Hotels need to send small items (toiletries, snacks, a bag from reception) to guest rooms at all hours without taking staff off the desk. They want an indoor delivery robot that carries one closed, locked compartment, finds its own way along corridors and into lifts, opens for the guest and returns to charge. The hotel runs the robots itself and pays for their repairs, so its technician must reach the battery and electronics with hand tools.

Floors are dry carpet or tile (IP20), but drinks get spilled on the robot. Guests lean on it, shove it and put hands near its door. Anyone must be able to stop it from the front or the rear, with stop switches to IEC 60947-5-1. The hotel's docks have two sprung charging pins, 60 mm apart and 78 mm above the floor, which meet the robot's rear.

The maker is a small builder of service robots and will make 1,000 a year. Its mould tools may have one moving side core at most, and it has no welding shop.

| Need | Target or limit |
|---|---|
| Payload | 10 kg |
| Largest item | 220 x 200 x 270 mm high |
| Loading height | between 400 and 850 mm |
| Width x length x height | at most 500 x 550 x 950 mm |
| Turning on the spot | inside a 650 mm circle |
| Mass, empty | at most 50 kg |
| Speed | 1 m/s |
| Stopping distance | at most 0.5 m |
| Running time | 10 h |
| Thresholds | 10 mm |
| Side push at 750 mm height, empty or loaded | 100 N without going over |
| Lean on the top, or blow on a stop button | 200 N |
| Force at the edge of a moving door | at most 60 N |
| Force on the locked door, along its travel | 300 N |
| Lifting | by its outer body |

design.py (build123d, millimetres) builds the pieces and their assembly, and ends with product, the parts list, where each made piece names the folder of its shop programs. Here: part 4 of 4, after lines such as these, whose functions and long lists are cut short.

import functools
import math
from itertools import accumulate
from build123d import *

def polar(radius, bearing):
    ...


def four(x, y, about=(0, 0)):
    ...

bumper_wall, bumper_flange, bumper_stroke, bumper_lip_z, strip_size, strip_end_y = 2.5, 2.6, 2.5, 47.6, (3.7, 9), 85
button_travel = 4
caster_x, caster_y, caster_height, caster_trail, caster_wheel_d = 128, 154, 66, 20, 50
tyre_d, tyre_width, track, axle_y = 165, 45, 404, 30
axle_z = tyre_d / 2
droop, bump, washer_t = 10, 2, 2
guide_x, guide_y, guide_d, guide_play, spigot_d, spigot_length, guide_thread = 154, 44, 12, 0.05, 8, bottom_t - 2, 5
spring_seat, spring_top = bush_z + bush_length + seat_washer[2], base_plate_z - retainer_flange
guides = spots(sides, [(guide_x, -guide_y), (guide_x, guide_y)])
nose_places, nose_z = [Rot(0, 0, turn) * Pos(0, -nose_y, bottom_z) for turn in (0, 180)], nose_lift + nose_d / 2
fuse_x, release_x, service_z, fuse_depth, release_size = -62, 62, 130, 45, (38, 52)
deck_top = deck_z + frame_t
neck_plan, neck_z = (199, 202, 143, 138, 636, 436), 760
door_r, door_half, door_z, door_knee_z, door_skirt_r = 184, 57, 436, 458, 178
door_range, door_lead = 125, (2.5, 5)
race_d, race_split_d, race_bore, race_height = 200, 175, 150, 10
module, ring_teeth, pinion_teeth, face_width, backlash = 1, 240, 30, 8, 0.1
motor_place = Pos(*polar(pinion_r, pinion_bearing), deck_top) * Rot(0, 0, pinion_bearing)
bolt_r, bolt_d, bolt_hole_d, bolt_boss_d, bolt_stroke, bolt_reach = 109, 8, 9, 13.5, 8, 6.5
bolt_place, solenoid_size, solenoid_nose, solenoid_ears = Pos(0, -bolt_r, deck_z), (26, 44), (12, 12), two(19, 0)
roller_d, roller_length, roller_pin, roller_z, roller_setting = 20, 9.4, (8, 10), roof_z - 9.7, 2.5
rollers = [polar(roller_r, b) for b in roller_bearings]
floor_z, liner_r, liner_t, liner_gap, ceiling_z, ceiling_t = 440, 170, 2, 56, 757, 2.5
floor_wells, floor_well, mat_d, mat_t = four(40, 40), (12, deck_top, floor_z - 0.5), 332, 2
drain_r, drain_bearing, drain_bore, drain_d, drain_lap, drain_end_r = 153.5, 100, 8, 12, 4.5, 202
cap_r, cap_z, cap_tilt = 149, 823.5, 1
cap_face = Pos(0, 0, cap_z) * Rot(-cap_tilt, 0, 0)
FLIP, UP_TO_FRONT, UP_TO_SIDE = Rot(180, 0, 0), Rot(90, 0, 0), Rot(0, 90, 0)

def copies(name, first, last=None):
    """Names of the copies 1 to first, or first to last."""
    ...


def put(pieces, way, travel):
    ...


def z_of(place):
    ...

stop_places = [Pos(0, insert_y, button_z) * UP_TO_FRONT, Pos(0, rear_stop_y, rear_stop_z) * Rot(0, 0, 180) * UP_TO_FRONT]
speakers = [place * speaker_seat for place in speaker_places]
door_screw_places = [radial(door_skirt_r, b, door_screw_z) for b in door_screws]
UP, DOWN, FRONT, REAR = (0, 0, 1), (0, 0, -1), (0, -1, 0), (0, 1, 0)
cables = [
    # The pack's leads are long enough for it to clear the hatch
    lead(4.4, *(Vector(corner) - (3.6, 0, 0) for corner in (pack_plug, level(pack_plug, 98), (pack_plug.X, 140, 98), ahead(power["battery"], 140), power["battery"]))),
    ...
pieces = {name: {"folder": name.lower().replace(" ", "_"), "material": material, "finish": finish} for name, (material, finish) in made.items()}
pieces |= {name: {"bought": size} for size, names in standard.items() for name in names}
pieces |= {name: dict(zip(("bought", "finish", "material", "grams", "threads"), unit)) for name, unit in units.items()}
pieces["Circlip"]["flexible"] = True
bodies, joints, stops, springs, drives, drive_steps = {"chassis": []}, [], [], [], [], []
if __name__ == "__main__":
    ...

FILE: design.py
    for k, (hand, out) in enumerate((("right", -1), ("left", 1)), 1):
        pair = lambda name: copies(name, 2 * k - 1, 2 * k)
        fixed = [f"Hub axle-{k}", f"Hub stator-{k}", f"Hub encoder-{k}", *pair("Hub winding"), *pair("Hub bearing inner")]
        turning = [f"Hub rotor-{k}", f"Hub magnets-{k}", f"Hub cover-{k}", f"Tyre-{k}", *pair("Hub bearing outer")]
        clamp_screws, lower_clips = copies("Clamp screw", 4 * k - 3, 4 * k), copies("Circlip", 2 * k + 3, 2 * k + 4)
        bodies[f"{hand} carrier"] = [f"Wheel carrier-{k}", f"Axle clamp-{k}", *pair("Bush"), *pair("Circlip"), *lower_clips, *pair("Spring washer"), *pair("Bump sleeve"), *clamp_screws, *fixed]
        bodies[f"{hand} wheel"] = turning
        joints += [{"name": f"{hand} suspension", "type": "slide", "on": "chassis", "moves": f"{hand} carrier", "at": [out * guide_x, axle_y, axle_z], "axis": UP, "range": [-droop, bump], "holds_by": "load"},
                   {"name": f"{hand} wheel", "type": "hinge", "on": f"{hand} carrier", "moves": f"{hand} wheel", "at": [out * track / 2, axle_y, axle_z], "axis": [1, 0, 0]}]
        stops += [{"joint": f"{hand} suspension", "at": bump, "between": [f"Bump sleeve-{2 * k}", f"Spring retainer-{2 * k}"]}, {"joint": f"{hand} suspension", "at": -droop, "between": [f"Bush-{2 * k}", f"Rebound ring-{2 * k}"]}]
        springs += [{"copy": f"Spring-{n}", "from": ["chassis", [*guides[n - 1], spring_top]], "to": [f"{hand} carrier", [*guides[n - 1], spring_seat]]} for n in (2 * k - 1, 2 * k)]
        drives.append({"joint": f"{hand} wheel", "by": [f"Hub stator-{k}", f"Hub rotor-{k}"], "rated": 5, "peak": 12, "speed": 830, "brake": False})
        drive_steps += [{"group": f"{hand} drive", "steps": [{"put": [f"Wheel carrier-{k}"]}, put(pair("Bush"), UP, 60), put(pair("Circlip"), UP, 10), put(lower_clips, DOWN, 10),
                                                             put(fixed + turning, UP, 120), put(f"Axle clamp-{k}", UP, 90), put(clamp_screws, UP, 90)]},
                        put(f"@{hand} drive", UP, 180)]
    for k, (x, y) in enumerate(four(caster_x, caster_y), 1):
        bodies[f"caster fork {k}"], bodies[f"caster wheel {k}"] = [f"Caster fork-{k}"], [f"Caster wheel-{k}"]
        joints += [{"name": f"caster swivel {k}", "type": "hinge", "on": "chassis", "moves": f"caster fork {k}", "at": [x, y, caster_height - 8], "axis": UP},
                   {"name": f"caster wheel {k}", "type": "hinge", "on": f"caster fork {k}", "moves": f"caster wheel {k}", "at": [x, y + caster_trail, caster_wheel_d / 2], "axis": [1, 0, 0]}]
    for k, (x, y) in enumerate(rollers, 1):
        bodies[f"roller {k}"] = [f"Roller-{k}"]
        joints.append({"name": f"roller {k}", "type": "hinge", "on": "chassis", "moves": f"roller {k}", "at": [x, y, roller_z + roller_length / 2], "axis": UP})
    for k, (name, place) in enumerate(zip(("nose roller", "tail roller"), nose_places), 1):
        bodies[name] = [f"Nose roller-{k}"]
        joints.append({"name": name, "type": "hinge", "on": "chassis", "moves": name, "at": [0, place.position.Y, nose_z], "axis": [1, 0, 0]})
    for name, place in zip(("Stop", "Top stop"), stop_places):
        body, parts = f"{name.lower()} button", [f"{name} button-1", f"{name} switch-1"]
        bodies[body] = parts[:1]
        joints.append({"name": body, "type": "slide", "on": "chassis", "moves": body, "at": list(place.position), "axis": [-v for v in z_of(place)], "range": [0, button_travel], "holds_by": parts})
    clutch = ["Clutch hub-1", "Clutch lining-1", "Pinion-1", "Clutch lining-2", "Clutch plate-1", "Clutch spring-1", "Clutch spring-2", "Clutch nut-1"]
    bodies |= {"door": ["Door ring-1", "Door-1", "Turntable outer ring-1", *copies("Door screw", 6), *copies("Door nut", 6), *copies("Turntable screw", 5, 8)], "pinion": [*clutch, "Set screw-1", "Door motor shaft-1"],
               "door bolt": ["Door bolt-1"]}
    joints += [{"name": "door", "type": "hinge", "on": "chassis", "moves": "door", "at": [0, 0, deck_top + race_height / 2], "axis": UP, "range": [0, door_range], "after": {"door bolt": bolt_stroke}},
               {"name": "door bolt", "type": "slide", "on": "chassis", "moves": "door bolt", "at": list(bolt_place.position), "axis": DOWN, "range": [0, bolt_stroke], "holds_by": ["Bolt solenoid-1", "Door bolt-1"]},  # by the unit's own spring
               {"name": "pinion", "type": "hinge", "on": "chassis", "moves": "pinion", "at": list(motor_place.position), "axis": UP}]
    # The door has no brake: the gearmotor's worm locks itself, and holds the open door up to the torque limiter's setting
    drives.append({"joint": "door", "by": ["Door motor-1", "Door motor shaft-1"], "rated": 2, "peak": 6, "speed": 45, "brake": True})
    drives.append({"joint": "door bolt", "by": ["Bolt solenoid-1", "Door bolt-1"], "rated": 5, "peak": 5, "speed": 100, "brake": False})

    def caster_steps(k):
        return [{"group": f"caster axle {k}", "steps": [{"put": [f"Caster beam-{k}"]}, *[put(copies("Beam standoff", 4), DOWN, 15)] * (k == 2),
                                                        *(put([f"Caster {part}-{n}" for part in ("plate", "fork", "wheel")], DOWN, 40) for n in (2 * k - 1, 2 * k)),
                                                        put(copies("Caster screw", 8 * k - 7, 8 * k), DOWN, 70)]}, put(f"@caster axle {k}", UP, 60)]

    def speaker_steps(k):
        out = z_of(speakers[k - 1])
        return [{"group": f"speaker {k}", "steps": [{"put": [f"Speaker bracket-{k}"]}, put(f"Speaker-{k}", out, 20), put(copies("Speaker screw", 2 * k - 1, 2 * k), out, 30), put(f"Speaker gasket-{k}", out, 10)]},
                put(f"@speaker {k}", UP, 170)]

    order = [
        {"put": ["Bottom plate-1"]},
        {"group": "bumper", "steps": [{"put": ["Bumper-1"]}, *({"put": [strip], "path": [[0, way * strip_end_y, 0], [0, 0, 20]]} for strip, way in (("Bump strip-1", 1), ("Rear bump strip-1", -1)))]}, put("@bumper", UP, 20),
        *caster_steps(1), *caster_steps(2), put(copies("Beam screw", 8), UP, 40), put(["Board prop-1", *copies("Base plug", 2)], UP, 50), put("Brake board-1", UP, 30), put(copies("Brake board screw", 5), UP, 45),
        *(put([f"Nose bracket-{k}", f"Nose roller-{k}"], DOWN, 70) for k in (1, 2)), put(copies("Nose screw", 4), DOWN, 35), put(copies("Cliff sensor", 2), UP, 30), put(copies("Cliff screw", 4), UP, 30),
        put(copies("Guide post", 4), UP, 40), put(copies("Guide washer", 4), DOWN, 35), put(copies("Guide screw", 4), DOWN, 50), put(copies("Rebound ring", 4), UP, 145),
        *drive_steps, put(copies("Spring washer", 4), UP, 75), put(copies("Bump sleeve", 4), UP, 80), put(copies("Spring", 4), UP, 90),
        put(copies("Spring retainer", 4), UP, 15), put(copies("Guide washer", 5, 8), UP, 10), put(copies("Guide screw", 5, 8), UP, 20),
        put(copies("Standoff", 5), UP, 145), put(copies("Chassis screw", 5), DOWN, 50),
        {"group": "hood", "steps": [{"put": ["Battery hood-1"]}, put(copies("Hood standoff", 8), DOWN, 100), put("Battery pad-2", DOWN, 100), put(["Power board-1", "Control board-1"], UP, 10), put(copies("Board screw", 8), UP, 15)]},
        put("@hood", UP, 145), put(copies("Hood screw", 4), UP, 150), put("Battery-1", DOWN, 120),
        {"group": "hatch", "steps": [{"put": ["Battery hatch-1"]}, put("Battery pad-1", UP, 10)]}, put("@hatch", DOWN, 40), put(copies("Hatch screw", 8), DOWN, 40),
        put(["Servo driver-1", "Navigation computer-1"], UP, 145), put(copies("Unit screw", 8), DOWN, 45),
        {"group": "dock panel", "steps": [
            {"put": ["Dock panel-1"]}, put(copies("Panel standoff", 2), REAR, 12), put("Range sensor-2", FRONT, 35), put(copies("Sensor screw", 2), FRONT, 35),
            put("Contact block-1", REAR, 10), put(copies("Block screw", 2), REAR, 15), put(copies("Dock contact", 2), REAR, 30),
            *(put(copies(name, 2), FRONT, 35) for name in ("Contact spacer", "Ring terminal", "Contact nut")),
            put(["Main switch-1", "Charge socket-1", "Dock receiver-1"], REAR, 55), put(["Switch nut-1", *copies("Socket nut", 2)], FRONT, 50)]},
        put("@dock panel", UP, 145), put(copies("Panel screw", 2), UP, 145),
        put("Fuse holder-1", REAR, 55), {"put": ["Switch nut-4"], "path": [[0, -fuse_depth, 0], [0, 0, 60]]}, {"put": ["Release switch-1"], "path": [[0, -20, 0], [0, 0, 60]]}, put("Switch nut-5", REAR, 20),
        {"group": "base top", "steps": [{"put": ["Base plate-1"]}, put(["Lidar-1", *copies("Slot post", 2), *copies("Cable post", 2)], UP, 15), put(copies("Cable bush", 2) + copies("Harness plug", 2), DOWN, 10), put(copies("Lidar screw", 4) + copies("Post screw", 8), DOWN, 22)]},
        put("@base top", UP, 25), put(copies("Standoff screw", 5), UP, 75),
        {"group": "base cover", "steps": [
            {"put": ["Base cover-1"]},
            {"group": "sensor insert", "steps": [{"put": ["Sensor insert-1"]}, put("Range sensor-1", REAR, 20), put(copies("Insert screw", 2), REAR, 20), put(["Stop switch-1", "Stop button-1"], FRONT, 45), put("Switch nut-2", REAR, 35)]},
            {"put": ["@sensor insert"], "path": [[0, 30, 0], [0, 0, -145]]}, put(copies("Insert screw", 3, 4), DOWN, 140)]},
        put("@base cover", UP, 200), put(copies("Cover screw", 4) + copies("Front cover screw", 2), UP, 65),
        {"put": ["Rear cover-1"], "path": [[0, 0, 17], [0, 90, 0]]}, put(copies("Cover screw", 5, 6), UP, 65),
        {"group": "body base", "steps": [
            {"put": ["Body plate-1"]}, put(copies("Body standoff", 4), DOWN, 15), put(copies("Cable bush", 3, 6) + copies("Harness plug", 3, 5), UP, 10), put(copies("Lower upright", 4), UP, 20), put(copies("Upright screw", 4), DOWN, 20),
            {"group": "tray", "steps": [{"put": ["Lower tray-1"]}, put(copies("Floor sensor", 2), DOWN, 10), put(copies("Floor sensor screw", 4), UP, 40)]},
            put("@tray", DOWN, 25), put(copies("Tray screw", 4), UP, 170), put("Door board-1", UP, 155), put(copies("Board screw", 9, 12), UP, 160)]},
        put("@body base", UP, 25), put(copies("Post screw", 9, 16), UP, 175), *speaker_steps(1), *speaker_steps(2), put(copies("Bracket screw", 4), UP, 165),
        {"group": "deck", "steps": [
            {"put": ["Deck-1"]}, put("Grommet-1", UP, 10), put(["Turntable inner ring-1", "Turntable outer ring-1"], UP, 10), put(copies("Turntable screw", 4), DOWN, 15),
            put("Motor plate-1", UP, 15), put(copies("Motor plate screw", 2), UP, 20), put(["Door motor-1", "Door motor shaft-1"], DOWN, 40), put(copies("Motor screw", 4), UP, 35),
            {"group": "clutch", "steps": [{"put": clutch[:1]}, *(put(copy, UP, 25) for copy in clutch[1:])]}, put("@clutch", UP, 30), put("Set screw-1", z_of(motor_place * UP_TO_SIDE), 12),
            put(copies("Door switch", 2) + copies("Door buffer", 2), UP, 35), put(copies("Switch screw", 4), UP, 35), put(copies("Buffer screw", 2), DOWN, 45),
            put(["Bolt solenoid-1", "Door bolt-1"], DOWN, 60), put(copies("Solenoid screw", 2), DOWN, 60),
            put("Door ring-1", UP, 30), put(copies("Door nut", 6), UP, 15), put(copies("Turntable screw", 5, 8), UP, 30), put(copies("Upper upright", 2) + copies("Pillar", 2), UP, 35), put(copies("Upright screw", 9, 10) + copies("Pillar screw", 2), DOWN, 50)]},
        put("@deck", UP, 40), put(copies("Upright screw", 7, 8), UP, 400),
        {"group": "floor", "steps": [{"put": ["Cargo floor-1"]}, put("Floor pile-1", FRONT, 20)]}, put("@floor", UP, 390), put(copies("Floor screw", 4), UP, 395), put("Floor mat-1", UP, 345), put("Liner-1", UP, 345),
        {"group": "roof", "steps": [
            {"put": ["Roof plate-1"]}, put(copies("Roof standoff", 7), DOWN, 12), put("Harness plug-6", UP, 10),
            put(copies("Roller", 3), DOWN, 12), put(copies("Roller pin", 3), DOWN, 20), put(copies("Roller screw", 3), UP, 20),
            {"group": "ceiling", "steps": [{"put": ["Ceiling-1"]}, put("Cargo camera-1", UP, 25), put("Cargo lamp-1", DOWN, 10)]}, put("@ceiling", DOWN, 20), put(copies("Ceiling screw", 4), UP, 22),
            put(["Light board-1", "Screen computer-1"], UP, 10), put(copies("Roof board screw", 7), UP, 20)]},
        put("@roof", UP, 35), put(copies("Upright screw", 11, 12) + copies("Pillar screw", 3, 4), UP, 35),
        put("Door-1", FRONT, 170), *(put(f"Door screw-{k}", z_of(place), 70) for k, place in enumerate(door_screw_places, 1)),
        {"group": "track", "steps": [{"put": ["Door track-1"]}, put("Track pile-1", REAR, 20)]}, put("@track", FRONT, 130), put(copies("Track screw", 2) + copies("Upright screw", 5, 6), UP, 410),
        put("Light arc-1", UP, 25), put(copies("Arc screw", 3), UP, 20),
        {"group": "shell", "steps": [
            {"put": ["Shell-1"]},
            {"group": "frame", "steps": [{"put": ["Door frame-1"]}, {"put": ["Brush strip-1"], "path": [[0, 30, 0], [60, 0, 0]]}, {"put": ["Brush strip-2"], "path": [[0, 30, 0], [-60, 0, 0]]}]},
            put("@frame", UP, 400),
            {"group": "rear housing", "steps": [{"put": ["Rear housing-1"]}, put(["Top stop switch-1", "Top stop button-1"], REAR, 45), put("Reset switch-1", REAR, 35), put(["Switch nut-3", "Socket nut-3"], FRONT, 75)]},
            put("@rear housing", REAR, 65), put(copies("Housing screw", 2), FRONT, 20)]},
        put("@shell", UP, 580), put(copies("Shell screw", 4), UP, 45), {"put": ["Drain elbow-1"], "path": [[*polar(-30, drain_bearing), 0], [0, 0, 45]]},
        {"group": "lid", "steps": [{"put": ["Screen cap-1"]}, put("Touchscreen-1", z_of(cap_face), 15), put([*copies("Aerial", 3), "Cap seal-1"], DOWN, 45), put("Top ring-1", DOWN, 45), put(copies("Cap screw", 4), DOWN, 35)]},
        put("@lid", UP, 45), put(copies("Ring washer", 3), UP, 45), put(copies("Ring screw", 3), UP, 50),
    ]

    product = {
        "name": "Hotel item delivery robot",
        "yearly": 1000,
        "pieces": pieces,
        "bodies": bodies,
        "joins": [
            *([f"{piece}-{n}", f"{seat}-{n}", "rests"] for piece, seat in (("Spring washer", "Bush"), ("Bump sleeve", "Spring washer")) for n in range(1, 5)),
            *([f"Circlip-{n + 4 * k}", f"Bush-{n}", "clamp"] for k in (0, 1) for n in range(1, 5)),
            # The cable bushes hold in their holes by barbs that aren't drawn
            *([f"Cable bush-{n}", ("Base plate-1", "Body plate-1")[n > 2], "press"] for n in range(1, 7)),
            *([copy, plate, "press"] for name, count, plate in (("Beam standoff", 4, "Caster beam-2"), ("Hood standoff", 8, "Battery hood-1"), ("Panel standoff", 2, "Dock panel-1"), ("Body standoff", 4, "Body plate-1"), ("Roof standoff", 7, "Roof plate-1"))
              for copy in copies(name, count)),
            ["Sensor insert-1", "Base cover-1", "glue"], ["Liner-1", "Cargo floor-1", "glue"], ["Floor mat-1", "Cargo floor-1", "rests"], ["Drain elbow-1", "Shell-1", "press"],
            # These are held by adhesive tape
            ["Battery pad-1", "Battery hatch-1", "glue"], ["Battery pad-2", "Battery hood-1", "glue"], ["Bump strip-1", "Bumper-1", "glue"], ["Rear bump strip-1", "Bumper-1", "glue"],
            ["Floor pile-1", "Cargo floor-1", "glue"], ["Track pile-1", "Door track-1", "glue"], ["Cap seal-1", "Screen cap-1", "glue"], *([copy, "Caster beam-2", "glue"] for copy in copies("Base plug", 2)),
            *([copy, plate, "glue"] for copy, plate in zip(copies("Harness plug", 6), ["Base plate-1"] * 2 + ["Body plate-1"] * 3 + ["Roof plate-1"])),
            ["Cargo camera-1", "Ceiling-1", "glue"], ["Cargo lamp-1", "Ceiling-1", "glue"], ["Touchscreen-1", "Screen cap-1", "glue"],
            *([copy, "Screen cap-1", "glue"] for copy in copies("Aerial", 3)), *([copy, "Door frame-1", "glue"] for copy in copies("Brush strip", 2)),
            *([f"Speaker gasket-{k}", f"Speaker-{k}", "glue"] for k in (1, 2)),
        ],
        "joints": joints,
        "stops": stops,
        "couples": [{"follows": "pinion", "drive": "door", "ratio": -ring_teeth / pinion_teeth, "between": ["Pinion-1", "Door ring-1"]}],
        "springs": springs,
        "drives": drives,
        "tools": [{"on": "Cargo floor-1", "at": [0, 0, floor_z + mat_t], "payload_kg": 10}],
        "rolls": {"along": FRONT, "wheels": [["right wheel", "Tyre-1"], ["left wheel", "Tyre-2"], *([f"caster wheel {k}", f"Caster wheel-{k}"] for k in range(1, 5))]},
        "carries": [{"on": ["Floor mat-1"], "newtons": 100}],
        "cables": cables,
        "order": order,
        "show": [{"move": {"roll": 500}, "seconds": 2}, {"move": {"door bolt": bolt_stroke}, "seconds": 0.2}, {"light": True, "move": {"door": door_range}, "seconds": 2.5},
                 {"move": {"door": 0}, "seconds": 2.5}, {"move": {"door bolt": 0}, "seconds": 0.2}, {"move": {"roll": 0}, "seconds": 2}],
        "spec": {"size": [496, 500, 826], "grams": 44000, "volts": 25.6, "watts": 48, "run_hours": 10, "ip": 20,
                 # A blow on each stop button, someone leaning on the top and on the cargo floor's edge, a shove on the door and the shell, and the robot lifted by its shell
                 "loads": [{"on": "Stop button-1", "newtons": 200, "way": REAR}, {"on": "Top stop button-1", "newtons": 200, "way": FRONT},
                           {"on": "Screen cap-1", "newtons": 200, "way": DOWN, "at": [0, -110, cap_z]}, {"on": "Cargo floor-1", "newtons": 100, "way": DOWN, "at": [0, -160, floor_z]},
                           {"on": "Door-1", "newtons": 100, "way": REAR, "at": [0, -door_r, 610]}, {"on": "Shell-1", "newtons": 100, "way": [1, 0, 0], "at": [-neck_plan[0], 0, neck_z]},
                           {"on": "Shell-1", "newtons": 470, "way": UP}]},
    }
